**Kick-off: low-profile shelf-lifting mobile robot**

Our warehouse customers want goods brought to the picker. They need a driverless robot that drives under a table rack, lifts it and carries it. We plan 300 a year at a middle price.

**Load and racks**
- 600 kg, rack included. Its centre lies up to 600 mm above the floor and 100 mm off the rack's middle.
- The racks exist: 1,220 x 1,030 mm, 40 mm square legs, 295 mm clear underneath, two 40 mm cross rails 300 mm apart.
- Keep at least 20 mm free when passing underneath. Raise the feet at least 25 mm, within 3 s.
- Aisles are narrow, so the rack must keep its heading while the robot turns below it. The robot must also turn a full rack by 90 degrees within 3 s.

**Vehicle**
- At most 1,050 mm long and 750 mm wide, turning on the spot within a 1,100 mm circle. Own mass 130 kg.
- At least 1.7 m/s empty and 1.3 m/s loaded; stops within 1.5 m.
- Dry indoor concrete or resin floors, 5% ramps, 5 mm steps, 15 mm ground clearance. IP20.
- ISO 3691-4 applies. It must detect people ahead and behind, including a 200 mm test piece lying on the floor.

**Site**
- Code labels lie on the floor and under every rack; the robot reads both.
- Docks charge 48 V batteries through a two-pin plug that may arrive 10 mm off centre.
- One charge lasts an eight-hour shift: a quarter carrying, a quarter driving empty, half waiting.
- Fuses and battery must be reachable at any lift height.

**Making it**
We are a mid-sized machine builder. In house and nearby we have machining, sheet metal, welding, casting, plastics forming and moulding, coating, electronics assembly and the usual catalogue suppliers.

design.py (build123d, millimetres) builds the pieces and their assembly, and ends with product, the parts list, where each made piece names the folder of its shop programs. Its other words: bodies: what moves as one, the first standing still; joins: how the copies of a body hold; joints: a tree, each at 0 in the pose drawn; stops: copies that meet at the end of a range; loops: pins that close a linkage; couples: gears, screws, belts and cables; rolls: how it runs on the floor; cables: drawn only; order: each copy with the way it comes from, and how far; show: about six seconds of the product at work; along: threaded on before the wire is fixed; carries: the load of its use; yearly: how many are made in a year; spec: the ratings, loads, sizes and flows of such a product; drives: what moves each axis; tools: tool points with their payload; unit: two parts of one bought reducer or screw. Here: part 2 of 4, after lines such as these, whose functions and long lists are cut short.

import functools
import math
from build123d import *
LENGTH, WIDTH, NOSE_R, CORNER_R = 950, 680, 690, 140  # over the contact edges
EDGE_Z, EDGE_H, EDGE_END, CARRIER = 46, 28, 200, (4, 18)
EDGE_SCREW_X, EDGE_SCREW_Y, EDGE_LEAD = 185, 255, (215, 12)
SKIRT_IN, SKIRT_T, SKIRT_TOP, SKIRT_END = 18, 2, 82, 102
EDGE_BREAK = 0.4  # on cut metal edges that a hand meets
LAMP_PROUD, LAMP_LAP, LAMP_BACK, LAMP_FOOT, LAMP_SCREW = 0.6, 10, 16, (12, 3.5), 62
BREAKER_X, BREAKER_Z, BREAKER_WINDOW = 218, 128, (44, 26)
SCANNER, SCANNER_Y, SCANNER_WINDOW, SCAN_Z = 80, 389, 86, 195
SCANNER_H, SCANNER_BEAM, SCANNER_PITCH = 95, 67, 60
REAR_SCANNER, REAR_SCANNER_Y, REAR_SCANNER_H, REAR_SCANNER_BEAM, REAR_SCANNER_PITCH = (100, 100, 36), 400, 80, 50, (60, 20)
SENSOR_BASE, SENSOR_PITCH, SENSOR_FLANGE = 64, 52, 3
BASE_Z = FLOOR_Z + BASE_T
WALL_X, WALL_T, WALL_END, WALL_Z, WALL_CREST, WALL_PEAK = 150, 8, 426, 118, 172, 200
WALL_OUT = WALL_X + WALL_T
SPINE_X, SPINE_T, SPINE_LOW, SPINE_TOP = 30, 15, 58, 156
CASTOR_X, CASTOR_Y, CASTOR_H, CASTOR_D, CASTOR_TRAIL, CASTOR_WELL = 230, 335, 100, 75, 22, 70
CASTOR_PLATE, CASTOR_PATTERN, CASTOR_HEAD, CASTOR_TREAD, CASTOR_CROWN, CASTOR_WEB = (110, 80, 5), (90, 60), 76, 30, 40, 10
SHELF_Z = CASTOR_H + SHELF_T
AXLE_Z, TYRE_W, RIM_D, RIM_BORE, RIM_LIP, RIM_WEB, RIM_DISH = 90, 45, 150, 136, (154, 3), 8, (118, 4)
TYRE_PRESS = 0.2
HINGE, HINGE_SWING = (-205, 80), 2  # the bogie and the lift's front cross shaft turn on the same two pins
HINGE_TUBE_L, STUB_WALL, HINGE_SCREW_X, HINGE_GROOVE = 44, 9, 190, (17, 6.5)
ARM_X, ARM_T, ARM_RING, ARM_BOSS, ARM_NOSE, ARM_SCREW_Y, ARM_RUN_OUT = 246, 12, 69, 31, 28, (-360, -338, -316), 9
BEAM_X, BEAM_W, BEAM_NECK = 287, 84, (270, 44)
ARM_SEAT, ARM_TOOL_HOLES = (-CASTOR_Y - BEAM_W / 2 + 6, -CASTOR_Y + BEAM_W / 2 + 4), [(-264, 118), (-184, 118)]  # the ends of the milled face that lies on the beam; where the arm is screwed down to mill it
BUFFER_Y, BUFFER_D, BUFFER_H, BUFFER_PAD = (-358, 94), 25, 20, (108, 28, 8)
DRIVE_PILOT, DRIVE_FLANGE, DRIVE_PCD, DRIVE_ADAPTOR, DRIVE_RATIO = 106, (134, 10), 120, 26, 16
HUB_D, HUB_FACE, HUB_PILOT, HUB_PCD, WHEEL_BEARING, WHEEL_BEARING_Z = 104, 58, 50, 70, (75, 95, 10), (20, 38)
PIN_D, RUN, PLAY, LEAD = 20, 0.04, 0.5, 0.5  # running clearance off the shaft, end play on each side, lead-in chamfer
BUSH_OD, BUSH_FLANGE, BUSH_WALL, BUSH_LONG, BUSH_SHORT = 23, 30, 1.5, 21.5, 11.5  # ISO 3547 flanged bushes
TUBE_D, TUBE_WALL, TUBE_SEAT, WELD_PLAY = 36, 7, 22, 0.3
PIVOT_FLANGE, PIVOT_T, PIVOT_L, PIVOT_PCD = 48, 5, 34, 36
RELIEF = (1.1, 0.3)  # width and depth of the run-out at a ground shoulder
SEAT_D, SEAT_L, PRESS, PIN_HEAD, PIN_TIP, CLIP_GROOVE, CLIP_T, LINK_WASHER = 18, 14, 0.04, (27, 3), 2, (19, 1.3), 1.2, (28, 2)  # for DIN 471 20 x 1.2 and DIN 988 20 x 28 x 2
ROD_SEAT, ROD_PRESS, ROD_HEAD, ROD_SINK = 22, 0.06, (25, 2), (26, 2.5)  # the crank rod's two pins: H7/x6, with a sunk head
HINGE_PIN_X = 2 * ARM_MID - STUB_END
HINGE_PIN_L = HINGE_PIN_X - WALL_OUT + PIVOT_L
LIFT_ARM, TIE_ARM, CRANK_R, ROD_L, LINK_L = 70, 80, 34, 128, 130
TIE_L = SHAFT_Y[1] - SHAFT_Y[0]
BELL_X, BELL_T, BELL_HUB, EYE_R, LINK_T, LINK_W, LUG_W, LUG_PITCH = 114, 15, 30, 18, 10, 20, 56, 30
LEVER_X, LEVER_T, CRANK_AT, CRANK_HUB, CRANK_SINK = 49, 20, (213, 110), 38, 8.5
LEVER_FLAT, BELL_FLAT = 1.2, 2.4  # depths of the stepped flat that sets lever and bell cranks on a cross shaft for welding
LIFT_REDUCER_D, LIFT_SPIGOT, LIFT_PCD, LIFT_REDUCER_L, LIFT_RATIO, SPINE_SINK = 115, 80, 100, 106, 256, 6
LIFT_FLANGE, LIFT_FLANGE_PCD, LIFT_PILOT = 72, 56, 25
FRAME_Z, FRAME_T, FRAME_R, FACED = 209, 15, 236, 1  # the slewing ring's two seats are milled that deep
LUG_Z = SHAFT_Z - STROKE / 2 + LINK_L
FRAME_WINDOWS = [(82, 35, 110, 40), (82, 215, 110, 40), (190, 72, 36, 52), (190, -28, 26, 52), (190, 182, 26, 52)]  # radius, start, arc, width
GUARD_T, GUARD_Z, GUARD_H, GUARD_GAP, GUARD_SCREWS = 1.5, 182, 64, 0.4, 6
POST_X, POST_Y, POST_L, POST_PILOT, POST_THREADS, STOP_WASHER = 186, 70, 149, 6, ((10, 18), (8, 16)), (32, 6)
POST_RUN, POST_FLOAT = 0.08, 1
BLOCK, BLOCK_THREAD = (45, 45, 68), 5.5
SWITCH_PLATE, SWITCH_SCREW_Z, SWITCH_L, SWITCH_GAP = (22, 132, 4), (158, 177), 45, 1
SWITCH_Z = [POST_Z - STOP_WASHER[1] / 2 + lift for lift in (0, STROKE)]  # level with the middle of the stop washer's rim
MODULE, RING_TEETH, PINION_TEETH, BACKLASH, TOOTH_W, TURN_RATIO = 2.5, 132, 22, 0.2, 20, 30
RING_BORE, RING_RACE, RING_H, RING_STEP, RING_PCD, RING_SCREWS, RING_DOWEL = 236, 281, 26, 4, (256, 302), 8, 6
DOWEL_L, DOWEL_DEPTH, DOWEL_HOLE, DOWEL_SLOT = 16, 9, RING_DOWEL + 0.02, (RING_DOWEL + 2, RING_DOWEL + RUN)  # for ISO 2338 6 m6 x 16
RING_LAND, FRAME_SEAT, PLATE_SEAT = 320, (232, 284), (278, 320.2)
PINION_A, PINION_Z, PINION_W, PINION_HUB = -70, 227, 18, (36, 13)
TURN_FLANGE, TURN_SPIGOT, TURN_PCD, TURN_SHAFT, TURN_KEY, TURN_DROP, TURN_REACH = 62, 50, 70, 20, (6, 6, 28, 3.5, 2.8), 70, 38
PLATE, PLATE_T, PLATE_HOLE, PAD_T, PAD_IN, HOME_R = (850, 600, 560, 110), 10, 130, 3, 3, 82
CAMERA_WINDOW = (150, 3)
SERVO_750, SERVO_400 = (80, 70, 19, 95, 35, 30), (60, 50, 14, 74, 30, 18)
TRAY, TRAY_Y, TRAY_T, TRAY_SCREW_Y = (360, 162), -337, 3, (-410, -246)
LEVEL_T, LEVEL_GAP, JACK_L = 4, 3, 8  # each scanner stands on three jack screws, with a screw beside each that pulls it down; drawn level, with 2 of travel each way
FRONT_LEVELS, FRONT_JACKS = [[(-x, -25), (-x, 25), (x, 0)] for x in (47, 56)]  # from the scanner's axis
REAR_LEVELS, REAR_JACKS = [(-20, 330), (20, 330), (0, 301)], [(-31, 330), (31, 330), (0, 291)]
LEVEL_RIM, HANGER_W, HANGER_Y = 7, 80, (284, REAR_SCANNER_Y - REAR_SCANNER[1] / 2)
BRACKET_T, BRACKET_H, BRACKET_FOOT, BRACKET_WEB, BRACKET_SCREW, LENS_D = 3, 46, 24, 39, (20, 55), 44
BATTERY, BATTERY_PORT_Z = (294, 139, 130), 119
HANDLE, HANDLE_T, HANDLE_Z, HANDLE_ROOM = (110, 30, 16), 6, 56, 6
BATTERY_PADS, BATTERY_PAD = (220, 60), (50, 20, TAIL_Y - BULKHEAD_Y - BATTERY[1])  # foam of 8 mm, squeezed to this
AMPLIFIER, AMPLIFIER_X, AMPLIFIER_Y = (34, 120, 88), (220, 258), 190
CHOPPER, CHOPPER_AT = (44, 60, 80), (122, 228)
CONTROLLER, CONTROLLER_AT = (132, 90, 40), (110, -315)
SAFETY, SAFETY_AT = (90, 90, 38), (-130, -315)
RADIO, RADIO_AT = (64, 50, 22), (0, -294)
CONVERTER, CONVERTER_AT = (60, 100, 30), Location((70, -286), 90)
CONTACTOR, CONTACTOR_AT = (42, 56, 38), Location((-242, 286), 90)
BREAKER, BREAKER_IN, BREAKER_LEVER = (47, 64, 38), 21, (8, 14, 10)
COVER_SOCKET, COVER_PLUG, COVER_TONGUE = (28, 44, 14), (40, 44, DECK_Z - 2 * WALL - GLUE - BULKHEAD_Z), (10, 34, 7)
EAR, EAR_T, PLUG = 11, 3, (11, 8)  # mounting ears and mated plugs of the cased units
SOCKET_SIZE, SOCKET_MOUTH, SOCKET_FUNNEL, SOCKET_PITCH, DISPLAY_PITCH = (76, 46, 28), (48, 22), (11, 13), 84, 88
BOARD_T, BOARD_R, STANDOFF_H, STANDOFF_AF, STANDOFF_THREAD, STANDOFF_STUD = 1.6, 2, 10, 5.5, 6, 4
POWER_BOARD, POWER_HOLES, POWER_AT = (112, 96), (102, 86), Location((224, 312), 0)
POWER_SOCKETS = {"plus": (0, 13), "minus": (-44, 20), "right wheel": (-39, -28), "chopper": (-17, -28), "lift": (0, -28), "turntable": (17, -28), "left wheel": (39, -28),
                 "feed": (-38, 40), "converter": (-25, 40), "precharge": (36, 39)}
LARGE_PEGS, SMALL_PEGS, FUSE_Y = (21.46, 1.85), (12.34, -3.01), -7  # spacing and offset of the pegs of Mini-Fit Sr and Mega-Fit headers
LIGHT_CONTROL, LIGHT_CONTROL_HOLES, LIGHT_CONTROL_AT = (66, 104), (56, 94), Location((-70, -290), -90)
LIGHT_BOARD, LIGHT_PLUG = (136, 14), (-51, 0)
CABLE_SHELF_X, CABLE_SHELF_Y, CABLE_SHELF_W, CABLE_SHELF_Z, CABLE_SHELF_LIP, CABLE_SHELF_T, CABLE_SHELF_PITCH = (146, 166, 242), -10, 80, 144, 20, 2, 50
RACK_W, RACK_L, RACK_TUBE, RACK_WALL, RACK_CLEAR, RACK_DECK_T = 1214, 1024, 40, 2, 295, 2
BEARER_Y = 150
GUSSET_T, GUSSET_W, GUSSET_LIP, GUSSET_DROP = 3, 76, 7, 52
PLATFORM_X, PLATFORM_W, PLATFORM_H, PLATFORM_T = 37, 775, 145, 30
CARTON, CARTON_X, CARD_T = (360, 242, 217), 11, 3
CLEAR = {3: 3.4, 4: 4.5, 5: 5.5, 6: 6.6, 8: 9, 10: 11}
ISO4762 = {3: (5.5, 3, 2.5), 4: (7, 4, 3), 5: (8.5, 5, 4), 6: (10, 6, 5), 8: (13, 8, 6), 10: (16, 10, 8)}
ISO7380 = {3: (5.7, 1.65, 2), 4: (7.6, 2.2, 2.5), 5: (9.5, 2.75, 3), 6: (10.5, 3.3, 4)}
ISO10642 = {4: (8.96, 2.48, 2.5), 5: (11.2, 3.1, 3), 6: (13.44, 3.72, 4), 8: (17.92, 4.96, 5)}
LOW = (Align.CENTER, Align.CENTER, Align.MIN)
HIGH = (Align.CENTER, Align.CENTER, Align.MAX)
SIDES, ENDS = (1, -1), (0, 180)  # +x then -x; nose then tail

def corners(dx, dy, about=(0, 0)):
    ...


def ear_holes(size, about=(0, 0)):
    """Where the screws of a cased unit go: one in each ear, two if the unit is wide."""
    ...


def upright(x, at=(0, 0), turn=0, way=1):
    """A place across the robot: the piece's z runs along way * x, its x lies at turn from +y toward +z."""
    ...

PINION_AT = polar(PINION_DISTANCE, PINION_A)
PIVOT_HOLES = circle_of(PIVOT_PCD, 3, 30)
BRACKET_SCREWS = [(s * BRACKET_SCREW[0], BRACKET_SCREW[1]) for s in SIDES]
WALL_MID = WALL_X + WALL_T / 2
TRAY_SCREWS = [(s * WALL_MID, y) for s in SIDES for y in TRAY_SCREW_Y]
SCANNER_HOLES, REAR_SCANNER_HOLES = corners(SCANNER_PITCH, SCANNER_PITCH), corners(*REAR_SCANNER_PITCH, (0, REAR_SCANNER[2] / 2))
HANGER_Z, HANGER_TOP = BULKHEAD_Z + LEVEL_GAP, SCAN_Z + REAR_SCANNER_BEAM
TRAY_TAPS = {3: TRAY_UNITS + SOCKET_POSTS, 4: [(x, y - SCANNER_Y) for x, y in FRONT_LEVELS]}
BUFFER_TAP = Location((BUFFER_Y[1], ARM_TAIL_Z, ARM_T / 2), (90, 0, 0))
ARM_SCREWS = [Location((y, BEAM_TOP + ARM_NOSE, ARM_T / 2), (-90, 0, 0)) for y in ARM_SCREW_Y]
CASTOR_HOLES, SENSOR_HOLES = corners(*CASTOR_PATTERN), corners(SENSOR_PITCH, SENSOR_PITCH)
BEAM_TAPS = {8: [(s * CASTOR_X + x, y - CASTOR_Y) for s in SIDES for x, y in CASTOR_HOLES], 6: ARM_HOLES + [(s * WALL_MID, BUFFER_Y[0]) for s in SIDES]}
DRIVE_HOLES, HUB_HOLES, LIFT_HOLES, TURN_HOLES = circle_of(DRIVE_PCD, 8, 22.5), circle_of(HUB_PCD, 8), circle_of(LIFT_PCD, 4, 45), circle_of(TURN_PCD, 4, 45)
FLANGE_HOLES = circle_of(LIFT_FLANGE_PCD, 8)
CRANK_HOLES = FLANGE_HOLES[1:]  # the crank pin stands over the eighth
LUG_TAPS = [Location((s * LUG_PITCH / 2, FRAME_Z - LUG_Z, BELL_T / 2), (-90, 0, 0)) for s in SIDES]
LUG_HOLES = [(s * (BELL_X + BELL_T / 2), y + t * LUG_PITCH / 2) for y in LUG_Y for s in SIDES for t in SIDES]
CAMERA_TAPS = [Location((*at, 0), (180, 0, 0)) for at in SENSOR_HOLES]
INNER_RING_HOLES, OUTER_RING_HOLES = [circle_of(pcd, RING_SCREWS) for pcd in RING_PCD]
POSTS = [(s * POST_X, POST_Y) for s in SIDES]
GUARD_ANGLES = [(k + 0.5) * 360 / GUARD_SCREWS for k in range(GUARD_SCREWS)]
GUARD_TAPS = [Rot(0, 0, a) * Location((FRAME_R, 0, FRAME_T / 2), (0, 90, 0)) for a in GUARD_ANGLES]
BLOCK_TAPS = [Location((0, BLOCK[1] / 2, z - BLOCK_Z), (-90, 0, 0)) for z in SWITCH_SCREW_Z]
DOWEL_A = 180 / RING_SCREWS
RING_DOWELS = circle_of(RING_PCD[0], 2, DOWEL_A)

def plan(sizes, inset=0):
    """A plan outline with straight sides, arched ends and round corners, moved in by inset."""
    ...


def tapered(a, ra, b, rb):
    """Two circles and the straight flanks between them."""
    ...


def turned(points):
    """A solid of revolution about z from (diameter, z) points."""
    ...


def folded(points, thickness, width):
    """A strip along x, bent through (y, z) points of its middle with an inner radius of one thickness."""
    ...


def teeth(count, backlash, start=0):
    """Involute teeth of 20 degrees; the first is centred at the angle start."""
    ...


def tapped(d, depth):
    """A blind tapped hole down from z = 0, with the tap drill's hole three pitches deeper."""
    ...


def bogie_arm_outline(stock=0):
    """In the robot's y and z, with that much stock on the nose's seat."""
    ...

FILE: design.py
def make_bogie_arm():
    """The drive sits in its ring, and its nose is screwed on the beam once both hinge pins are in. The buffer under its tail ends the swing."""
    with BuildPart() as arm:
        extrude(bogie_arm_outline(), amount=ARM_T, dir=(0, 0, 1))
        with Locations((0, AXLE_Z)):
            Hole(DRIVE_PILOT / 2)
            with Locations(*DRIVE_HOLES):
                Hole(3)
        with Locations(HINGE):
            Hole((TUBE_D + WELD_PLAY) / 2)
        with Locations(*ARM_TOOL_HOLES):
            Hole(CLEAR[6] / 2)
        with Locations(*ARM_SCREWS):
            Hole(CLEAR[6] / 2, ARM_NOSE + 1)
        with Locations(BUFFER_TAP):
            add(tapped(6, 8), mode=Mode.SUBTRACT)
    return arm.part


def make_bogie_beam():
    with BuildPart() as beam:
        with BuildSketch():
            with Locations((0, -CASTOR_Y)):
                RectangleRounded(2 * BEAM_X, BEAM_W, 8)
                with GridLocations(0, BEAM_W + BEAM_NECK[1], 1, 2):
                    RectangleRounded(BEAM_NECK[0], BEAM_W, 16, mode=Mode.SUBTRACT)
        extrude(amount=WALL_T)
        for d, holes in BEAM_TAPS.items():
            with Locations(*holes):
                Hole(d / 2)
    return beam.part


PIVOT_PROFILE = [(0, -PIVOT_L), (PIN_D - RUN - 2, -PIVOT_L), (PIN_D - RUN, -PIVOT_L + 1), (PIN_D - RUN, 0), (PIVOT_FLANGE, 0), (PIVOT_FLANGE, PIVOT_T - LEAD), (PIVOT_FLANGE - 2 * LEAD, PIVOT_T), (0, PIVOT_T)]
PIVOT_GROOVES = [(PIN_D - 2 * RELIEF[1], -RELIEF[0], RELIEF[0])]  # root diameter, lower flank, width


def grooved(profile, grooves):
    with BuildPart() as pin:
        add(turned(profile))
        for root, z, width in grooves:
            add(ring(ROD_SEAT + 1, root, z, z + width), mode=Mode.SUBTRACT)
    return pin.part


def make_pivot_pin():
    with BuildPart() as pin:
        add(grooved(PIVOT_PROFILE, PIVOT_GROOVES))
        with Locations(*PIVOT_HOLES):
            Hole(CLEAR[5] / 2)
    return pin.part


HINGE_PIN_PROFILE = [(0, -HINGE_PIN_L), (PIN_D - RUN - 2, -HINGE_PIN_L), (PIN_D - RUN, 1 - HINGE_PIN_L), (PIN_D - RUN, 0), (PIN_HEAD[0], 0), (PIN_HEAD[0], PIN_HEAD[1] - LEAD), (PIN_HEAD[0] - 2 * LEAD, PIN_HEAD[1]), (0, PIN_HEAD[1])]
HINGE_PIN_GROOVES = [(HINGE_GROOVE[0], HINGE_SCREW_X - HINGE_PIN_X - HINGE_GROOVE[1] / 2, HINGE_GROOVE[1]), *PIVOT_GROOVES]


def make_hinge_pin():
    """Its head keeps the bogie arm on, its tip carries the front cross shaft, and the stub's set screw stands in its groove."""
    return grooved(HINGE_PIN_PROFILE, HINGE_PIN_GROOVES)


def make_wheel_rim():
    """The web's inner face, which sits on the reducer's hub, is z = 0."""
    outer = RIM_WEB + RIM_DISH[1]
    inner = outer - TYRE_W - RIM_LIP[1]
    with BuildPart() as rim:
        add(turned([(HUB_PILOT + 2 * LEAD, 0), (RIM_BORE, 0), (RIM_BORE, inner), (RIM_LIP[0], inner), (RIM_LIP[0], inner + RIM_LIP[1]), (RIM_D + TYRE_PRESS, inner + RIM_LIP[1]), (RIM_D + TYRE_PRESS, outer - 1), (RIM_D - 2, outer),
                    (RIM_DISH[0] + 2 * RIM_DISH[1], outer), (RIM_DISH[0], RIM_WEB), (HUB_PILOT, RIM_WEB), (HUB_PILOT, LEAD)]))
        rounds = rim.edges().filter_by(GeomType.CIRCLE)
        chamfer([*rounds.group_by(Axis.Z)[0], rounds.group_by(SortBy.RADIUS)[0].sort_by(Axis.Z)[-1]], EDGE_BREAK)
        with Locations(*HUB_HOLES):
            Hole(CLEAR[6] / 2)
    return rim.part


# ---------------------------------------------------------------- lift and turntable


SHAFT_END, SHAFT_FLATS = WALL_X - BUSH_WALL - PLAY, [(LEVER_X, LEVER_FLAT), (BELL_X, BELL_FLAT)]


def make_cross_shaft():
    """A heavy tube along z with a seat for a bush in each end, which is reamed once the levers are welded on."""
    bore, seat = TUBE_D - 2 * TUBE_WALL, SHAFT_END - TUBE_SEAT
    upper = [(bore, seat), (BUSH_OD, seat), (BUSH_OD, SHAFT_END - LEAD), (BUSH_OD + 2 * LEAD, SHAFT_END), (TUBE_D, SHAFT_END)]
    with BuildPart() as shaft:
        add(turned([(d, -z) for d, z in upper] + upper[::-1]))
        for step, depth in SHAFT_FLATS:
            with Locations(*[(0, TUBE_D / 2, s * (step + WALL_X) / 2) for s in SIDES]):
                Box(TUBE_D, 2 * depth, WALL_X - step, mode=Mode.SUBTRACT)
    return shaft.part


def lever(flat, thickness, seat, *tips):
    """A plate that is welded on a cross shaft's flat, with a reamed seat for a pin at each tip."""
    bore = (TUBE_D + WELD_PLAY) / 2
    with BuildPart() as plate:
        with BuildSketch():
            for tip in tips:
                add(tapered((0, 0), BELL_HUB, tip, EYE_R))
            Circle(bore, mode=Mode.SUBTRACT)
            with Locations((0, bore)):
                Rectangle(TUBE_D, 2 * flat)
        extrude(amount=thickness)
        with Locations(*tips):
            Hole(seat / 2)
    return plate.part


def make_bell_crank():
    return lever(BELL_FLAT, BELL_T, SEAT_D, (LIFT_ARM, 0), (0, TIE_ARM))


def make_drive_lever():
    with BuildPart() as plate:
        add(lever(LEVER_FLAT, LEVER_T, ROD_SEAT, (0, TIE_ARM)))
        with Locations(Location((0, TIE_ARM, 0), (180, 0, 0))):
            CounterBoreHole(ROD_SEAT / 2, ROD_SINK[0] / 2, ROD_SINK[1])
    return plate.part


def link(length):
    """A flat bar with a reamed eye for a bush at each end."""
    with BuildPart() as bar:
        with BuildSketch() as outline:
            Rectangle(length, LINK_W, align=(Align.MIN, Align.CENTER))
            with Locations((0, 0), (length, 0)):
                Circle(EYE_R)
            fillet([v for v in outline.vertices() if abs(abs(v.Y) - LINK_W / 2) < 0.01], EYE_R)
        extrude(amount=LINK_T)
        with Locations((0, 0), (length, 0)):
            Hole(BUSH_OD / 2)
    return bar.part


def make_lift_link():
    return link(LINK_L)


def make_tie_rod():
    return link(TIE_L)


def make_crank_rod():
    return link(ROD_L)


JOURNAL = BUSH_SHORT + 2 * PLAY
GROOVE_Z = JOURNAL + LINK_WASHER[1]
LINK_PIN_TOP = GROOVE_Z + CLIP_GROOVE[1] + PIN_TIP
LINK_PIN_PROFILE = [(0, -SEAT_L), (SEAT_D + PRESS - 2, -SEAT_L), (SEAT_D + PRESS, 1 - SEAT_L), (SEAT_D + PRESS, 0), (PIN_D - RUN, 0), (PIN_D - RUN, LINK_PIN_TOP - LEAD), (PIN_D - RUN - 2 * LEAD, LINK_PIN_TOP), (0, LINK_PIN_TOP)]
LINK_PIN_GROOVES = [(SEAT_D - 2 * RELIEF[1], -RELIEF[0], RELIEF[0]), (CLIP_GROOVE[0], GROOVE_Z, CLIP_GROOVE[1])]


def make_link_pin():
    """Pressed into its plate on the bench, up to the shoulder at z = 0; the link is slipped on later, under a washer and a circlip."""
    return grooved(LINK_PIN_PROFILE, LINK_PIN_GROOVES)


ROD_SEAT_L, ROD_LEAD = LEVER_T - ROD_SINK[1], (ROD_SEAT - PIN_D) / 2
ROD_PIN_PROFILE = [(0, -ROD_SEAT_L - ROD_HEAD[1]), (ROD_HEAD[0] - 2 * LEAD, -ROD_SEAT_L - ROD_HEAD[1]), (ROD_HEAD[0], LEAD - ROD_SEAT_L - ROD_HEAD[1]), (ROD_HEAD[0], -ROD_SEAT_L),
                   (ROD_SEAT + ROD_PRESS, -ROD_SEAT_L), (ROD_SEAT + ROD_PRESS, 0), (PIN_D - RUN, ROD_LEAD), *LINK_PIN_PROFILE[-3:]]
ROD_PIN_GROOVES = [(ROD_SEAT - 2 * RELIEF[1], -ROD_SEAT_L, RELIEF[0]), LINK_PIN_GROOVES[1]]


def make_rod_pin():
    """The crank rod carries the whole lift, so its pins are pressed through crank and lever from behind, up to a head that keeps them from working out. The plate's front face is z = 0."""
    return grooved(ROD_PIN_PROFILE, ROD_PIN_GROOVES)


def make_crank():
    """Screwed flat on the reducer's output flange; the rod runs over the sunk heads."""
    with BuildPart() as crank:
        extrude(tapered((0, 0), CRANK_HUB, (CRANK_R, 0), EYE_R), amount=LEVER_T, dir=(0, 0, 1))
        Hole(LIFT_PILOT / 2)
        with Locations(Location((CRANK_R, 0, 0), (180, 0, 0))):
            CounterBoreHole(ROD_SEAT / 2, ROD_SINK[0] / 2, ROD_SINK[1])
        with Locations(*[(x, y, LEVER_T) for x, y in CRANK_HOLES]):
            CounterBoreHole(CLEAR[8] / 2, 7, CRANK_SINK)
    return crank.part


def post_seats():
    """One post is located by its seat; the other is set in a slot, and tightened with the lift down."""
    with BuildSketch() as seats:
        with Locations(POSTS[0]):
            Circle(PIN_D / 2)
        with Locations(POSTS[1]):
            SlotOverall(PIN_D + POST_FLOAT, PIN_D)
    return seats.sketch


def dowel_seats():
    """One of the slewing ring's dowels goes into a reamed hole, the other into a slot that points at it. The slot lies across the line to the pinion, so that its float leaves the mesh alone."""
    with BuildSketch() as seats:
        with Locations(RING_DOWELS[0]):
            Circle(DOWEL_HOLE / 2)
        with Locations(RING_DOWELS[1]):
            SlotOverall(*DOWEL_SLOT, rotation=DOWEL_A)
    return seats.sketch


def make_lift_frame():
    """Nothing is welded to it, so that the slewing ring's seat stays flat."""
    with BuildPart() as frame:
        with BuildSketch():
            Circle(FRAME_R)
            Circle(LENS_D / 2 + 1, mode=Mode.SUBTRACT)
            for radius, start, arc, width in FRAME_WINDOWS:
                SlotArc(CenterArc((0, 0), radius, start, arc, mode=Mode.PRIVATE), width, mode=Mode.SUBTRACT)
        extrude(amount=FRAME_T)
        add(ring(*FRAME_SEAT[::-1], FRAME_T - FACED, FRAME_T), mode=Mode.SUBTRACT)
        extrude(Pos(0, 0, FRAME_T - FACED) * dowel_seats(), amount=-DOWEL_DEPTH, mode=Mode.SUBTRACT)
        chamfer(frame.edges(Select.LAST).group_by(Axis.Z)[-1], LEAD)
        with Locations((*RING_DOWELS[0], FRAME_T - FACED)):  # the drill runs on past the reamer
            Hole((RING_DOWEL - 0.2) / 2, DOWEL_DEPTH + 1)
        with Locations(*INNER_RING_HOLES, (-HOME_R, 0)):
            Hole(4)
        with Locations(*CAMERA_TAPS):
            add(tapped(3, 8), mode=Mode.SUBTRACT)
        with Locations((*PINION_AT, FRAME_T)):
            Hole(TURN_SPIGOT / 2)
            with Locations(*TURN_HOLES):
                CounterSinkHole(CLEAR[5] / 2, ISO10642[5][0] / 2, counter_sink_angle=90)
        with Locations(*[(x, y, FRAME_T) for x, y in LUG_HOLES]):
            CounterSinkHole(CLEAR[6] / 2, ISO10642[6][0] / 2, counter_sink_angle=90)
        with Locations(*POSTS):
            Hole(CLEAR[10] / 2)
        extrude(post_seats(), amount=POST_PILOT, mode=Mode.SUBTRACT)
        with Locations(*GUARD_TAPS):
            add(tapped(4, 10), mode=Mode.SUBTRACT)
    return frame.part


def lug_outline(stock=0):
    drop = FRAME_Z - LUG_Z + stock
    with BuildSketch() as outline:
        with BuildLine():
            eye = CenterArc((0, 0), EYE_R, 200, 140)
            Polyline(eye @ 1, (LUG_W / 2, drop - stock - 2), (LUG_W / 2, drop), (-LUG_W / 2, drop), (-LUG_W / 2, drop - stock - 2), eye @ 0)
        make_face()
    return outline.sketch


def make_lift_lug():
    """The lift frame rests on its milled top edge."""
    with BuildPart() as lug:
        extrude(lug_outline(), amount=BELL_T, dir=(0, 0, 1))
        Hole(SEAT_D / 2)
        with Locations(*LUG_TAPS):
            add(tapped(6, 12), mode=Mode.SUBTRACT)
    return lug.part


def make_guard():
    """Half of the band round the lift frame that keeps fingers from the gear and from the gap under the raised frame."""
    with BuildPart() as guard:
        with BuildSketch(Plane.XZ):
            with Locations((FRAME_R, 0)):
                Rectangle(GUARD_T, GUARD_H, align=Align.MIN)
        revolve(axis=Axis.Z, revolution_arc=180 - GUARD_GAP)
        with Locations(*[Rot(0, 0, a) * Location((FRAME_R, 0, FRAME_Z + FRAME_T / 2 - GUARD_Z), (0, 90, 0)) for a in GUARD_ANGLES if a < 180]):
            Cylinder(CLEAR[4] / 2, 4 * GUARD_T, mode=Mode.SUBTRACT)
    return guard.part


def make_guide_block():
    """The post runs along z; the face toward -x is welded to the wall. Both blocks are then bored in the jig that reams the cross shafts' seats, so that the bores are parallel whatever the walls' lean."""
    with BuildPart() as block:
        with Locations((WALL_OUT - POST_X, 0, 0)):
            Box(*BLOCK, align=(Align.MIN, Align.CENTER, Align.MIN))
        with Locations((0, 0, BLOCK[2]), Location((0, 0, 0), (180, 0, 0))):
            CounterSinkHole(BUSH_OD / 2, BUSH_OD / 2 + LEAD, BLOCK[2], counter_sink_angle=90)
        with Locations(*BLOCK_TAPS):
            add(tapped(4, BLOCK_THREAD), mode=Mode.SUBTRACT)
    return block.part


def make_guide_post():
    d = PIN_D - POST_RUN
    with BuildPart() as post:
        add(turned([(0, 0), (d - 2, 0), (d, 1), (d, POST_L - LEAD), (d - 2 * LEAD, POST_L), (0, POST_L)]))
        with Locations((0, 0, POST_L)):
            add(tapped(*POST_THREADS[0]), mode=Mode.SUBTRACT)
        with Locations(Rot(180, 0, 0)):
            add(tapped(*POST_THREADS[1]), mode=Mode.SUBTRACT)
    return post.part


def make_stop_washer():
    with BuildPart() as washer:
        Cylinder(STOP_WASHER[0] / 2, STOP_WASHER[1], align=LOW)
        Hole(CLEAR[8] / 2)
    return washer.part


def make_switch_plate():
    """Drawn in the robot's z; it hangs from a guide block and holds the two switches that see the stop washer."""
    with BuildPart() as plate:
        with BuildSketch():
            with Locations((0, SWITCH_Z[0] - 10)):
                RectangleRounded(*SWITCH_PLATE[:2], 4, align=(Align.CENTER, Align.MIN))
        extrude(amount=SWITCH_PLATE[2])
        with Locations(*[(0, z) for z in SWITCH_Z]):
            Hole(4)
        with Locations(*[(0, z) for z in SWITCH_SCREW_Z]):
            Hole(CLEAR[4] / 2)
    return plate.part


def pinion_keyway():
    """To DIN 6885, its corners rounded for the quench."""
    with BuildSketch() as keyway:
        Rectangle(TURN_SHAFT / 2 + TURN_KEY[4], TURN_KEY[0], align=(Align.MIN, Align.CENTER))
        fillet(keyway.vertices().group_by(Axis.X)[-1], 0.5)
    return keyway.sketch


def make_pinion():
    """Its hub reaches down into the lift frame's bore, to take a long key."""
    with BuildPart() as pinion:
        extrude(teeth(PINION_TEETH, BACKLASH / 2), amount=PINION_W, dir=(0, 0, 1))
        Cylinder(PINION_HUB[0] / 2, PINION_HUB[1], align=HIGH)
        fillet(pinion.faces().filter_by(Plane.XY).sort_by(Axis.Z)[1].inner_wires()[0].edges(), 0.8)
        Hole(TURN_SHAFT / 2)
        extrude(pinion_keyway(), amount=PINION_W, both=True, mode=Mode.SUBTRACT)
    return pinion.part


def make_top_plate():
    with BuildPart() as plate:
        extrude(plan(PLATE), amount=PLATE_T)
        Hole(PLATE_HOLE / 2)
        chamfer(plate.edges().filter_by(Plane.XY), EDGE_BREAK)
        add(ring(*PLATE_SEAT[::-1], 0, FACED), mode=Mode.SUBTRACT)  # seats and centres the geared ring
        with Locations(*[(x, y, PLATE_T) for x, y in OUTER_RING_HOLES]):
            CounterSinkHole(CLEAR[8] / 2, ISO10642[8][0] / 2, counter_sink_angle=90)
        with Locations((-HOME_R, 0)):
            Hole(3)
    return plate.part


def make_camera_window():
    with BuildPart() as window:
        Cylinder(CAMERA_WINDOW[0] / 2, CAMERA_WINDOW[1], align=LOW)
    return window.part


def make_pad():
    with BuildPart() as pad:
        extrude(plan(PLATE, PAD_IN), amount=PAD_T)
        Hole(PLATE_HOLE / 2 + PAD_IN)
        with Locations(*OUTER_RING_HOLES):
            Hole(11)
    return pad.part


# ---------------------------------------------------------------- trays, brackets and boards


def make_tray():
    with BuildPart() as tray:
        with BuildSketch():
            with Locations((0, TRAY_Y)):
                RectangleRounded(*TRAY, 8)
            with Locations(*[(s * (WALL_X + WALL_T / 2), TRAY_SCREW_Y[1] - 8) for s in SIDES]):
                RectangleRounded(26, 32, 5)
            with Locations((0, -SCANNER_Y)):
                RectangleRounded(2 * (FRONT_JACKS[2][0] + LEVEL_RIM), SCANNER, 8)
        extrude(amount=TRAY_T)
        with Locations(*TRAY_SCREWS):
            Hole(CLEAR[4] / 2)
        for d, holes in TRAY_TAPS.items():
            with Locations(*holes):
                Hole(d / 2)
    return tray.part


def tie_slots():
    with BuildSketch() as slots:
        with Locations((0, sum(CABLE_SHELF_X[1:]) / 2)):
            with GridLocations(CABLE_SHELF_PITCH, 20, 2, 3):
                SlotOverall(8, 4)
    return slots.sketch


def make_cable_shelf():
    """A trough that hangs from a side wall's crest. It carries the leads over the wheel drive and well under the guard; its y is the robot's x."""
    (root, inner, outer), top = CABLE_SHELF_X, WALL_CREST + CABLE_SHELF_T / 2
    with BuildPart() as shelf:
        add(folded([(root, top), (inner, top), (inner, CABLE_SHELF_Z), (outer, CABLE_SHELF_Z), (outer, CABLE_SHELF_Z + CABLE_SHELF_LIP)], CABLE_SHELF_T, CABLE_SHELF_W))
        extrude(tie_slots(), amount=WALL_CREST, mode=Mode.SUBTRACT)
        with Locations(*[(s * CABLE_SHELF_PITCH / 2, WALL_MID, top) for s in SIDES]):
            Hole(CLEAR[4] / 2)
    return shelf.part


def make_sensor_bracket():
    """A step that holds the floor camera, whose axis is z."""
    top = BRACKET_H - BRACKET_T / 2
    with BuildPart() as bracket:
        add(folded([(BRACKET_WEB + BRACKET_FOOT, BRACKET_T / 2), (BRACKET_WEB, BRACKET_T / 2), (BRACKET_WEB, top), (-SENSOR_BASE / 2, top)], BRACKET_T, SENSOR_BASE))
        Hole(LENS_D / 2 + 1)
        with Locations(*SENSOR_HOLES):
            Hole(1.5)
        with Locations(*BRACKET_SCREWS):
            Hole(CLEAR[3] / 2)
    return bracket.part

def make_levelling_plate():
    """Drawn underside up. It is screwed under the front scanner, and set with a beam finder once the robot stands on its wheels."""
    with BuildPart() as plate:
        with BuildSketch():
            RectangleRounded(SCANNER, SCANNER, 6)
            for x, y in FRONT_JACKS:
                with Locations((x / 2, y)):
                    SlotCenterToCenter(abs(x), 2 * LEVEL_RIM)
        extrude(amount=LEVEL_T)
        with Locations(*[(x, y, LEVEL_T) for x, y in SCANNER_HOLES]):
            CounterSinkHole(CLEAR[4] / 2, ISO10642[4][0] / 2, counter_sink_angle=90)
        with Locations(*FRONT_LEVELS):
            Hole(CLEAR[4] / 2)
        with Locations(*FRONT_JACKS):
            Hole(2)
    return plate.part


def make_scanner_hanger():
    """Its foot is levelled on the bulkhead's flange. Its web rises in the rear scanner's blind sector, and holds it head down over the battery."""
    foot, web = HANGER_Z + LEVEL_T / 2, HANGER_Y[1] - LEVEL_T / 2
    with BuildPart() as hanger:
        add(folded([(HANGER_Y[0], foot), (web, foot), (web, HANGER_TOP)], LEVEL_T, HANGER_W))
        for d, holes in ((CLEAR[4], REAR_LEVELS), (4, REAR_JACKS)):
            with Locations(*[(x, y, foot) for x, y in holes]):
                Hole(d / 2)
        with Locations(*[Location((x, web, HANGER_TOP - z), (90, 0, 0)) for x, z in REAR_SCANNER_HOLES]):
            Hole(CLEAR[4] / 2)
    return hanger.part


def board(size, holes):
    with BuildPart() as card:
        with BuildSketch():
            RectangleRounded(*size, BOARD_R)
        extrude(amount=BOARD_T)
        with Locations(*holes):
            Hole(1.6)
    return card.part


def make_power_board():
    """With holes for the pegs of the five outlets, and of the wheels' fuse holders."""
    with BuildPart() as card:
        add(board(POWER_BOARD, corners(*POWER_HOLES)))
        for names, (spacing, offset_y) in ((("right wheel", "left wheel"), LARGE_PEGS), (("chopper", "lift", "turntable"), SMALL_PEGS)):
            with Locations(*[POWER_SOCKETS[name] for name in names]):
                with Locations(*[(s * spacing / 2, offset_y) for s in SIDES]):
                    Hole(1.5)
        with Locations(*[(POWER_SOCKETS[name][0], FUSE_Y) for name in ("right wheel", "left wheel")]):
            Hole(1.2)
    return card.part


def make_light_control_board():
    return board(LIGHT_CONTROL, corners(*LIGHT_CONTROL_HOLES))


def make_light_board():
    return board(LIGHT_BOARD, [(s * LAMP_SCREW, 0) for s in SIDES])


# ---------------------------------------------------------------- the rack and its load


def make_rack():
    """A table of square tubes under a sheet deck; the rails' underside is z = 0. The gussets' lips keep a pallet on."""
    x, y, half = (RACK_W - RACK_TUBE) / 2, (RACK_L - RACK_TUBE) / 2, RACK_TUBE / 2
    with BuildPart() as rack:
        for side, mode in ((RACK_TUBE, Mode.ADD), (RACK_TUBE - 2 * RACK_WALL, Mode.SUBTRACT)):
            with Locations((x, y, half)):
                Box(side, side, RACK_CLEAR + half, align=HIGH, mode=mode)
            with Locations((x, 0, half)):
                Box(side, y + side / 2, side, align=(Align.CENTER, Align.MIN, Align.CENTER), mode=mode)
            with Locations((0, BEARER_Y, half), (0, y, half)):
                Box(x, side, side, align=(Align.MIN, Align.CENTER, Align.CENTER), mode=mode)
        with Locations((0, 0, RACK_TUBE)):
            Box(RACK_W / 2, RACK_L / 2, RACK_DECK_T, align=Align.MIN)
        for along, out, way in (((-1, 0, 0), (0, 1, 0), 1), ((0, -1, 0), (-1, 0, 0), -1)):
            with BuildSketch(Plane((RACK_W / 2, RACK_L / 2, 0), x_dir=along, z_dir=out)):
                with BuildLine():
                    Polyline((GUSSET_W, 0), (GUSSET_W, RACK_TUBE + GUSSET_LIP), (-GUSSET_T, RACK_TUBE + GUSSET_LIP), (-GUSSET_T, -GUSSET_DROP), (RACK_TUBE, -GUSSET_DROP))
                    RadiusArc((RACK_TUBE, -GUSSET_DROP), (GUSSET_W, 0), GUSSET_DROP + 4)
                make_face()
            extrude(amount=way * GUSSET_T)
        mirror(about=Plane.YZ)
        mirror(about=Plane.XZ)
    return rack.part


def make_platform():
    with BuildPart() as platform:
        Box(PLATFORM_W, RACK_L, PLATFORM_H, align=LOW)
        Box(PLATFORM_W - 2 * PLATFORM_T, RACK_L, PLATFORM_H - PLATFORM_T, align=LOW, mode=Mode.SUBTRACT)
    return platform.part


def make_carton():
    with BuildPart() as carton:
        Box(*CARTON, align=LOW)
        fillet(carton.edges(), CARD_T)
        with Locations((0, 0, CARD_T)):
            Box(*[size - 2 * CARD_T for size in CARTON], align=LOW, mode=Mode.SUBTRACT)
        with Locations((0, 0, CARTON[2])):  # the top flaps meet here
            Box(CARTON[0] - 2 * CARD_T, 1, 3 * CARD_T, mode=Mode.SUBTRACT)
    return carton.part


# ---------------------------------------------------------------- standard parts


@functools.cache
def make_screw(standard, d, length):
    head, high, key = {"ISO4762": ISO4762, "ISO7380": ISO7380, "ISO10642": ISO10642}[standard][d]
    tip = [(0, -length), (0.8 * d, -length), (d, 0.1 * d - length)]
    crown = {"ISO4762": [(d, 0), (head, 0), (head, 0.9 * high), (0.9 * head, high), (0, high)],
             "ISO7380": [(d, 0), (head, 0), (head, 0.15 * high), (0.85 * head, 0.55 * high), (0.5 * head, high), (0, high)],
             "ISO10642": [(d, -high), (head, 0), (0, 0)]}[standard]
    with BuildPart() as screw:
        add(turned(tip + crown))
        with BuildSketch(Plane.XY.offset(crown[-1][1])):
            RegularPolygon(key / 2, 6, major_radius=False)
        extrude(amount=-0.55 * high, mode=Mode.SUBTRACT)
    return screw.part


def make_set_screw(d, length, key):
    with BuildPart() as screw:
        add(turned([(0, -length), (0.8 * d, -length), (d, 0.1 * d - length), (d, 0), (0, 0)]))
        with BuildSketch():
            RegularPolygon(key / 2, 6, major_radius=False)
        extrude(amount=-0.39 * length, mode=Mode.SUBTRACT)
    return screw.part


def ring(outer, bore, z0, z1):
    return turned([(bore, z0), (outer, z0), (outer, z1), (bore, z1)])


def rod(d, z0, z1):
    return turned([(0, z0), (d, z0), (d, z1), (0, z1)])


def nut(across, bore, high):
    with BuildPart() as part:
        with BuildSketch():
            RegularPolygon(across / 2, 6, major_radius=False)
            Circle(bore / 2, mode=Mode.SUBTRACT)
        extrude(amount=high)
    return part.part


def make_bush(length):
    """Its flange lies on z = 0."""
    end = BUSH_WALL - length
    return turned([(PIN_D, end), (BUSH_OD - 0.4, end), (BUSH_OD, end + 0.6), (BUSH_OD, 0), (BUSH_FLANGE, 0), (BUSH_FLANGE, BUSH_WALL), (PIN_D + 2, BUSH_WALL), (PIN_D, BUSH_WALL - 1)])


def make_circlip():
    inner = CLIP_GROOVE[0] / 2
    with BuildPart() as clip:
        with BuildSketch():
            with Locations((0, 0.5)):
                Circle(inner + 2.1)
            with Locations((0, -inner / 2)):
                Rectangle(11.6, inner, align=(Align.CENTER, Align.MAX))
            Circle(inner + 4, mode=Mode.INTERSECT)
            Circle(inner, mode=Mode.SUBTRACT)
            Rectangle(3.6, 2 * inner, align=(Align.CENTER, Align.MAX), mode=Mode.SUBTRACT)
            with Locations(*[(s * 3.8, -10.9) for s in SIDES]):
                Circle(1, mode=Mode.SUBTRACT)
        extrude(amount=CLIP_T)
    return clip.part


def make_key(sizes):
    """DIN 6885 form A, lying along x on z = 0."""
    with BuildPart() as key:
        with BuildSketch():
            SlotOverall(sizes[2], sizes[0])
        extrude(amount=sizes[1])
    return key.part


def key_seat(shaft, sizes, z):
    """Where a key lies in a shaft along z, on its side toward +x."""
    return Location((shaft / 2 - sizes[3], 0, z), (0, 90, 0))


def make_standoff(high):
    with BuildPart() as standoff:
        Cylinder(0.59 * STANDOFF_AF, high, align=LOW)
        chamfer(standoff.edges().filter_by(GeomType.CIRCLE), 0.08 * STANDOFF_AF)
        with BuildSketch():
            RegularPolygon(STANDOFF_AF / 2, 6, major_radius=False, rotation=30)
        extrude(amount=high, mode=Mode.INTERSECT)
        with Locations((0, 0, high)):
            Hole(1.5, STANDOFF_THREAD)
        add(turned([(0, -STANDOFF_STUD), (2.4, -STANDOFF_STUD), (3, 0.3 - STANDOFF_STUD), (3, -0.75), (2.35, -0.75), (2.35, 0), (0, 0)]))
    return standoff.part


def make_battery_pad():
    with BuildPart() as pad:
        Box(*BATTERY_PAD, align=HIGH)
    return pad.part


def make_bushing(d, bore, wall):
    """Pushed into a wall that begins at z = 0, from its other side."""
    return turned([(bore, 0), (d + 0.6, 0), (d + 0.6, wall), (d + 4, wall), (d + 4, wall + 2), (bore, wall + 2)])


def make_buffer_plate():
    return turned([(0, -6), (6, -6), (6, 0), (BUFFER_D, 0), (BUFFER_D, 2), (0, 2)])


def make_buffer():
    return turned([(0, 2), (BUFFER_D, 2), (BUFFER_D, BUFFER_H), (0, BUFFER_H)])


def make_castor_plate():
    """Hangs from z = 0; its king pin holds the fork."""
    with BuildPart() as plate:
        add(turned([(0, -18), (36, -18), (36, -14), (24, -14), (24, -9), (CASTOR_HEAD, -9), (CASTOR_HEAD, 0), (0, 0)]))
        with BuildSketch():
            RectangleRounded(*CASTOR_PLATE[:2], 8)
        extrude(amount=-CASTOR_PLATE[2])
        with Locations(*CASTOR_HOLES):
            Hole(CLEAR[8] / 2)
    return plate.part


CASTOR_AXLE = (CASTOR_TRAIL, CASTOR_D / 2 - CASTOR_H)


def make_castor_fork():
    with BuildPart() as fork:
        add(turned([(0, -22), (CASTOR_HEAD, -22), (CASTOR_HEAD, -10.5), (62, -10.5), (62, -9.1), (24.1, -9.1), (24.1, -13.9), (36.1, -13.9), (36.1, -18.1), (0, -18.1)]))
        with BuildSketch(Plane.YZ):
            Polygon((-30, -21), (CASTOR_AXLE[0] - 14, CASTOR_AXLE[1] - 10), (CASTOR_AXLE[0] + 14, CASTOR_AXLE[1] - 10), (34, -21), align=None)
            with Locations(CASTOR_AXLE):
                Circle(18)
                Circle(10.05, mode=Mode.SUBTRACT)
        extrude(amount=CASTOR_WEB / 2 - 0.2, both=True)
    return fork.part


def make_castor_wheels():
    """Twin wheels on one axle, along z. Their treads are hard and crowned, so that they swivel under load before the driven wheels slip."""
    inner, outer = CASTOR_WEB / 2, CASTOR_WEB / 2 + CASTOR_TREAD
    shoulder = CASTOR_D / 2 - CASTOR_CROWN + math.sqrt(CASTOR_CROWN**2 - (CASTOR_TREAD / 2 - 2) ** 2)
    with BuildPart() as wheels:
        with BuildSketch(Plane.XZ):
            with BuildLine():
                tread = ThreePointArc((shoulder, inner + 2), (CASTOR_D / 2, (inner + outer) / 2), (shoulder, outer - 2))
                Polyline(tread @ 1, (shoulder - 2, outer), (28, outer), (27, outer - 2), (0, outer - 2), (0, 0), (10, 0), (10, inner), (shoulder - 2, inner), tread @ 0)
            make_face()
        revolve(axis=Axis.Z)
        mirror(about=Plane.XY)
    return wheels.part


# ---------------------------------------------------------------- servo gearmotors and slewing ring


def square_bar(face, z0, z1):
    with BuildPart() as bar:
        with BuildSketch(Plane.XY.offset(z0)) as section:
            Rectangle(face, face)
            chamfer(section.vertices(), face / 8)
        extrude(amount=z1 - z0)
    return bar.part


def plug(place):
    return place * turned([(0, -1), (PLUG[0], -1), (PLUG[0], PLUG[1] - 1), (PLUG[0] - 2, PLUG[1]), (0, PLUG[1])])


def servo_ports(servo):
    """The power and brake plug, and the encoder plug; the motor's face is z = 0."""
    face, _, _, stator, brake, encoder = servo
    return [Location((0, face / 2, z), (-90, 0, 0)) for z in (-20 if servo == SERVO_750 else 10 - stator, -stator - brake - encoder / 2)]


def make_stator(servo):
    face, spigot, shaft, length, *_ = servo
    with BuildPart() as stator:
        add(square_bar(face, -length, 0))
        add(rod(spigot, 0, 3))
        add(plug(servo_ports(servo)[0]))
        add(rod(face / 2 + 1, 12 - length, -12), mode=Mode.SUBTRACT)
        Hole(shaft / 2 + 0.03)
    return stator.part


def make_rotor(servo, nose):
    """Shaft and magnets; its nose is the reducer's sun pinion."""
    face, _, shaft, length, brake, _ = servo
    tail = -length - brake - 6
    return turned([(0, tail), (shaft, tail), (shaft, 12.2 - length), (face / 2, 12.2 - length), (face / 2, -12.2), (shaft, -12.2), (shaft, nose), (0, nose)])


def make_brake(servo):
    face, _, shaft, length, brake, _ = servo
    with BuildPart() as case:
        add(square_bar(face, -length - brake, -length))
        with Locations((0, 0, -length)):
            Hole(shaft / 2 + 0.25)
    return case.part


def make_encoder(servo):
    face, _, shaft, length, brake, encoder = servo
    with BuildPart() as cap:
        add(square_bar(face, -length - brake - encoder, -length - brake))
        chamfer(cap.edges().group_by(Axis.Z)[0], 3)
        add(plug(servo_ports(servo)[1]))
        add(rod(shaft + 1, -length - brake - 7, 0), mode=Mode.SUBTRACT)
    return cap.part


def make_wheel_reducer():
    """Its flange lies on z = 0 and its spindle points to +z."""
    seat = WHEEL_BEARING[0]
    with BuildPart() as housing:
        add(square_bar(SERVO_750[0], -DRIVE_ADAPTOR, 0))
        add(turned([(0, -ARM_T), (DRIVE_PILOT - 2, -ARM_T), (DRIVE_PILOT - RUN, 1 - ARM_T), (DRIVE_PILOT - RUN, 0), (DRIVE_FLANGE[0], 0), DRIVE_FLANGE, (seat, DRIVE_FLANGE[1]), (seat, HUB_FACE - 9), (0, HUB_FACE - 9)]))
        add(rod(SERVO_750[1], -DRIVE_ADAPTOR, 3 - DRIVE_ADAPTOR), mode=Mode.SUBTRACT)
        Hole(28)
        with Locations(*DRIVE_HOLES):
            Hole(CLEAR[6] / 2)
    return housing.part


def make_wheel_hub():
    """The turning hub with the last planet carrier."""
    bore, inside = WHEEL_BEARING[1] + 0.06, HUB_FACE - 8
    with BuildPart() as hub:
        add(turned([(0, 12), (20, 12), (20, -2), (55, -2), (55, inside), (bore, inside), (bore, 13), (HUB_D, 13), (HUB_D, HUB_FACE), (HUB_PILOT - RUN, HUB_FACE), (HUB_PILOT - RUN, HUB_FACE + 6), (HUB_PILOT - 2, HUB_FACE + 7), (0, HUB_FACE + 7)]))
        with Locations(*[(x, y, HUB_FACE) for x, y in HUB_HOLES]):
            Hole(3, 9)
    return hub.part


def make_wheel_bearing():
    bore, outer, width = WHEEL_BEARING
    return turned([(bore, 0), (bore + 6, 0), (bore + 6, 0.6), (outer - 6, 0.6), (outer - 6, 0), (outer, 0), (outer, width), (outer - 6, width), (outer - 6, width - 0.6), (bore + 6, width - 0.6), (bore + 6, width), (bore, width)])


def make_wheel_seal():
    return ring(WHEEL_BEARING[1], WHEEL_BEARING[0], 14, 19)


def make_tyre():
    with BuildPart() as tyre:
        add(ring(2 * AXLE_Z, RIM_D, -TYRE_W, 0))
        fillet(tyre.edges().filter_by(GeomType.CIRCLE).group_by(SortBy.RADIUS)[-1], 4)
    return tyre.part


LIFT_FACE = LEVER_X - SPINE_X


def make_lift_reducer():
    back, seat = -LIFT_REDUCER_L, LIFT_FLANGE + 0.06
    with BuildPart() as housing:
        add(rod(LIFT_REDUCER_D, back + 20, 0))
        chamfer(housing.edges().group_by(Axis.Z)[0], 6)
        add(rod(LIFT_SPIGOT, 0, SPINE_T - 2))
        add(square_bar(SERVO_400[0], back, back + 20))
        add(turned([(0, back), (SERVO_400[1], back), (SERVO_400[1], back + 24), (66, back + 24), (66, -30), (84, -30), (84, -10), (seat, -10), (seat, SPINE_T), (0, SPINE_T)]), mode=Mode.SUBTRACT)
        with Locations(*LIFT_HOLES):
            Hole(4, 20)
    return housing.part


def make_lift_output():
    """The last planet carrier with its output flange and pilot."""
    pilot = LIFT_PILOT - RUN
    with BuildPart() as shaft:
        add(turned([(0, -70), (15, -70), (15, -80), (65, -80), (65, -29.8), (83, -29.8), (83, -10.2), (LIFT_FLANGE, -10.2), (LIFT_FLANGE, LIFT_FACE), (pilot, LIFT_FACE), (pilot, LIFT_FACE + 7), (pilot - 2, LIFT_FACE + 8), (0, LIFT_FACE + 8)]))
        with Locations(*[(x, y, LIFT_FACE) for x, y in FLANGE_HOLES]):
            Hole(4, 17)
    return shaft.part


TURN_SHOULDER = PINION_Z - PINION_HUB[1] - FRAME_Z
TURN_END = PINION_Z + PINION_W - FRAME_Z - 0.5
TURN_KEY_AT = key_seat(TURN_SHAFT, TURN_KEY, (TURN_SHOULDER + TURN_END) / 2)
TURN_MOTOR = upright(-TURN_REACH, (0, -TURN_DROP), -90)


def make_turn_reducer():
    """A right-angle reducer that hangs from z = 0, with its motor toward -x."""
    half = SERVO_400[0] / 2
    with BuildPart() as housing:
        with BuildSketch():
            RectangleRounded(TURN_FLANGE, TURN_FLANGE, 6)
        extrude(amount=-10)
        add(rod(TURN_SPIGOT - RUN, 0, 4))
        add(rod(TURN_FLANGE - 4, -TURN_DROP, 0))
        add(square_bar(TURN_FLANGE, -TURN_DROP - half, half - TURN_DROP))
        add(TURN_MOTOR * square_bar(SERVO_400[0], 0, TURN_REACH))
        add(turned([(0, -TURN_DROP - 12), (45, -TURN_DROP - 12), (45, -8), (25.06, -8), (25.06, 4), (0, 4)]), mode=Mode.SUBTRACT)
        add(TURN_MOTOR * turned([(0, 0), (SERVO_400[1], 0), (SERVO_400[1], 3), (15, 3), (15, TURN_REACH), (0, TURN_REACH)]), mode=Mode.SUBTRACT)
        with Locations(*TURN_HOLES):
            Hole(2.5, 11)
    return housing.part


def make_turn_output():
    with BuildPart() as shaft:
        add(turned([(0, -TURN_DROP - 11.8), (44, -TURN_DROP - 11.8), (44, -8.2), (25, -8.2), (25, TURN_SHOULDER), (TURN_SHAFT, TURN_SHOULDER), (TURN_SHAFT, TURN_END), (5, TURN_END), (5, TURN_END - 13), (0, TURN_END - 13)]))
        add(TURN_KEY_AT * make_key(TURN_KEY), mode=Mode.SUBTRACT)
    return shaft.part


def ball_row(play):
    with BuildPart() as row:
        with Locations((0, 0, (RING_H + RING_STEP) / 2)):
            Torus(RING_RACE / 2, 4.5 + play)
    return row.part


def make_inner_ring():
    with BuildPart() as inner:
        add(ring(RING_RACE - 0.1, RING_BORE, 0, RING_H))
        add(ball_row(0))
        with Locations(*[(x, y, RING_H) for x, y in INNER_RING_HOLES]):
            CounterBoreHole(CLEAR[8] / 2, 7, 9)
        with Locations(*RING_DOWELS):  # H7; the dowels are pressed in to half their length
            Hole(RING_DOWEL / 2)
    return inner.part


def make_geared_ring():
    with BuildPart() as outer:
        extrude(Pos(0, 0, RING_STEP) * teeth(RING_TEETH, BACKLASH / 2, PINION_A), amount=TOOTH_W, dir=(0, 0, 1))
        add(rod(RING_LAND, RING_STEP + TOOTH_W, RING_STEP + RING_H))
        Hole(RING_RACE / 2)
        add(ball_row(0.05), mode=Mode.SUBTRACT)
        with Locations(*[(x, y, RING_STEP + RING_H) for x, y in OUTER_RING_HOLES]):
            Hole(4, 18)
    return outer.part


# ---------------------------------------------------------------- electrical units


def top_ports(size, count):
    return [Pos(0, (k - (count - 1) / 2) * size[1] / count, size[2]) for k in range(count)]


def side_ports(size, way, count, heights=(0.3, 0.74)):
    return [Location((way * size[0] / 2, (k - (count - 1) / 2) * size[1] / (count + 0.4), size[2] * share), (0, way * 90, 0)) for share in heights for k in range(count)]


def angled_port(depth):
    """Where the lead leaves the angled plug on a button's back."""
    return Location((0, PLUG[0] / 2, -depth - PLUG[1] / 2), (-90, 0, 0))


AMPLIFIER_PORTS = top_ports(AMPLIFIER, 7)  # motor, encoder, encoder echo, switch, supply, bus in, bus out
CONTACTOR_PORTS = [Pos(x, y, CONTACTOR[2]) for x, y in ((8, 16), (8, -16), (-12, 0))]  # in, out, coil and mirror contact
BREAKER_PORTS = [Pos(16, y, BREAKER[2]) for y in (0, -22, 22)]  # in, 63 A out, 6 A out
CONTROLLER_PORTS, SAFETY_PORTS = side_ports(CONTROLLER, 1, 5), side_ports(SAFETY, -1, 5) + side_ports(SAFETY, 1, 3)
CONVERTER_PORTS, RADIO_PORTS, CHOPPER_PORTS = top_ports(CONVERTER, 2), top_ports(RADIO, 1), top_ports(CHOPPER, 1)
COVER_SOCKET_PORTS = side_ports(COVER_SOCKET, 1, 3, [0.5])
COVER_PLUG_PORTS = [Location((k * COVER_PLUG[0] / 3.2, way * COVER_PLUG[1] / 2, COVER_SOCKET[2] / 2), (-way * 90, 0, 0)) for way in SIDES for k in (-1, 0, 1)]
BATTERY_PORTS = [Location((s * BATTERY[0] / 2, y, BATTERY_PORT_Z), (0, s * 90, 0)) for s, y in ((-1, -8), (1, -8), (1, 56), (1, 42), (1, 28), (1, 12))]  # plus, minus, charge plus and minus, pilot, CAN
SPEAKER_PORT = Location((17, 0, 21), (0, 90, 0))
SCANNER_PORTS = [Location((s * 12, SCANNER / 2, 36), (-90, 0, 0)) for s in SIDES]
REAR_SCANNER_PORTS = [Pos(s * 31, REAR_SCANNER[1] / 2 - 8, REAR_SCANNER[2]) for s in SIDES]
REAR_SCANNER_TAPS = [Location((x, REAR_SCANNER[1] / 2, z), (-90, 0, 0)) for x, z in REAR_SCANNER_HOLES]
CAMERA_PORT = Location((0, 20, 22), (-90, 0, 0))
SOCKET_PORTS, DISPLAY_PORT = [Location((x, -SOCKET_SIZE[1] / 2, 14), (90, 0, 0)) for x in (-20, 0, 20)], Location((20, -24, 7), (90, 0, 0))
EDGE_PORT = upright(WIDTH / 2 - SKIRT_IN, (-EDGE_LEAD[0], EDGE_Z), way=-1)


def cased(size, ports, fins=0, screw=3):
    """A unit that stands on z = 0 with an ear at each end in y, its plugs, and cooling grooves in its long sides."""
    with BuildPart() as unit:
        Box(*size, align=LOW)
        fillet(unit.edges().filter_by(Axis.Z), 2)
        Box(size[0] - 4, size[1] + 2 * EAR, EAR_T, align=LOW)
        with Locations(*ear_holes(size)):
            Hole(CLEAR[screw] / 2)
        if fins:
            with Locations(*[(s * size[0] / 2, 0, size[2] / 2) for s in SIDES]):
                with GridLocations(0, size[1] / (fins + 1), 1, fins):
                    Box(8, 4, size[2] - 16, mode=Mode.SUBTRACT)
        add([plug(port) for port in ports])
    return unit.part


def make_amplifier():
    return cased(AMPLIFIER, AMPLIFIER_PORTS, 9)


def make_breaker():
    """Its lever, with an eye for a padlock, stands behind a window of the rear fascia."""
    with BuildPart() as breaker:
        add(cased(BREAKER, BREAKER_PORTS, screw=4))
        with Locations((-BREAKER[0] / 2, 0, BREAKER_Z - SHELF_Z)):
            Box(*BREAKER_LEVER, align=(Align.MAX, Align.CENTER, Align.CENTER))
            with Locations((-BREAKER_LEVER[0] / 2, 0, 0)):
                Hole(2.5)
    return breaker.part


def make_cover_socket():
    """The floating half of a blind-mate connector; its mouth, toward -x, has a lead-in all round."""
    with BuildPart() as socket:
        add(cased(COVER_SOCKET, COVER_SOCKET_PORTS))
        with Locations((-COVER_SOCKET[0] / 2, 0, COVER_SOCKET[2] / 2)):
            Box(COVER_TONGUE[0], COVER_TONGUE[1] + 0.4, COVER_TONGUE[2] + 0.4, align=(Align.MIN, Align.CENTER, Align.CENTER), mode=Mode.SUBTRACT)
        chamfer(socket.faces().filter_by(Plane.YZ).sort_by(Axis.X)[0].inner_wires()[0].edges(), 2)
    return socket.part


def make_cover_plug():
    """Its top is bonded under a fascia's deck; its tongue, toward +x, mates as the cover is pushed on."""
    with BuildPart() as half:
        Box(*COVER_PLUG, align=LOW)
        with Locations((COVER_PLUG[0] / 2, 0, COVER_SOCKET[2] / 2)):
            Box(*COVER_TONGUE, align=(Align.MIN, Align.CENTER, Align.CENTER))
        chamfer(half.edges().group_by(Axis.X)[-1], 1)
        add([plug(port) for port in COVER_PLUG_PORTS])
    return half.part


def make_controller():
    with BuildPart() as controller:
        add(cased(CONTROLLER, CONTROLLER_PORTS))
        with Locations((0, 0, CONTROLLER[2])):
            with GridLocations(10, 0, 11, 1):
                Box(5, CONTROLLER[1] - 10, 10, mode=Mode.SUBTRACT)
    return controller.part


def make_radio():
    with BuildPart() as radio:
        add(cased(RADIO, RADIO_PORTS))
        with Locations(*[(s * (RADIO[0] / 2 - 8), 8 - RADIO[1] / 2, RADIO[2]) for s in SIDES]):  # aerials
            Cone(4.5, 3, 36, align=LOW)
    return radio.part


def make_battery():
    """It is drawn out backward by its handle; its plugs pass over the walls."""
    with BuildPart() as battery:
        Box(*BATTERY, align=LOW)
        fillet(battery.edges(), 6)
        with Locations((0, BATTERY[1] / 2, HANDLE_Z - BASE_Z)):
            Box(*HANDLE, align=(Align.CENTER, Align.MIN, Align.CENTER))
            Box(HANDLE[0] - 2 * HANDLE_T, HANDLE[1] - HANDLE_T, HANDLE[2], align=(Align.CENTER, Align.MIN, Align.CENTER), mode=Mode.SUBTRACT)
        add([plug(port) for port in BATTERY_PORTS])
    return battery.part


def sensor_flange():
    with BuildPart() as flange:
        with BuildSketch():
            RectangleRounded(SENSOR_BASE, SENSOR_BASE, 6)
        extrude(amount=SENSOR_FLANGE)
        with Locations(*SENSOR_HOLES):
            Hole(CLEAR[3] / 2)
    return flange.part


def make_scanner():
    """Stands on its levelling plate; only its head and the top of its square body show in the deck."""
    beam = SCANNER_BEAM
    with BuildPart() as scanner:
        with BuildSketch():
            RectangleRounded(SCANNER, SCANNER, 6)
        extrude(amount=beam - 11)
        add(turned([(0, 0), (66, 0), (66, beam - 7), (62, beam - 6), (54, beam + 18), (56, beam + 18), (56, SCANNER_H - 2), (52, SCANNER_H), (0, SCANNER_H)]))
        with Locations(*SCANNER_HOLES):
            Cylinder(2, 8, align=LOW, mode=Mode.SUBTRACT)
        add([plug(port) for port in SCANNER_PORTS])
    return scanner.part


def make_rear_scanner():
    """Its base is z = 0, and its back, with four threads, lies toward +y."""
    body, top = REAR_SCANNER[2], REAR_SCANNER_H
    with BuildPart() as scanner:
        with BuildSketch():
            RectangleRounded(*REAR_SCANNER[:2], 12)
        extrude(amount=body)
        chamfer(scanner.edges().group_by(Axis.Z)[0], 2)
        add(turned([(0, body), (84, body), (84, body + 4), (80, body + 5), (68, top - 8), (70, top - 8), (70, top - 2), (66, top), (0, top)]))
        with Locations(*REAR_SCANNER_TAPS):
            Hole(2, 8)
        add([plug(port) for port in REAR_SCANNER_PORTS])
    return scanner.part
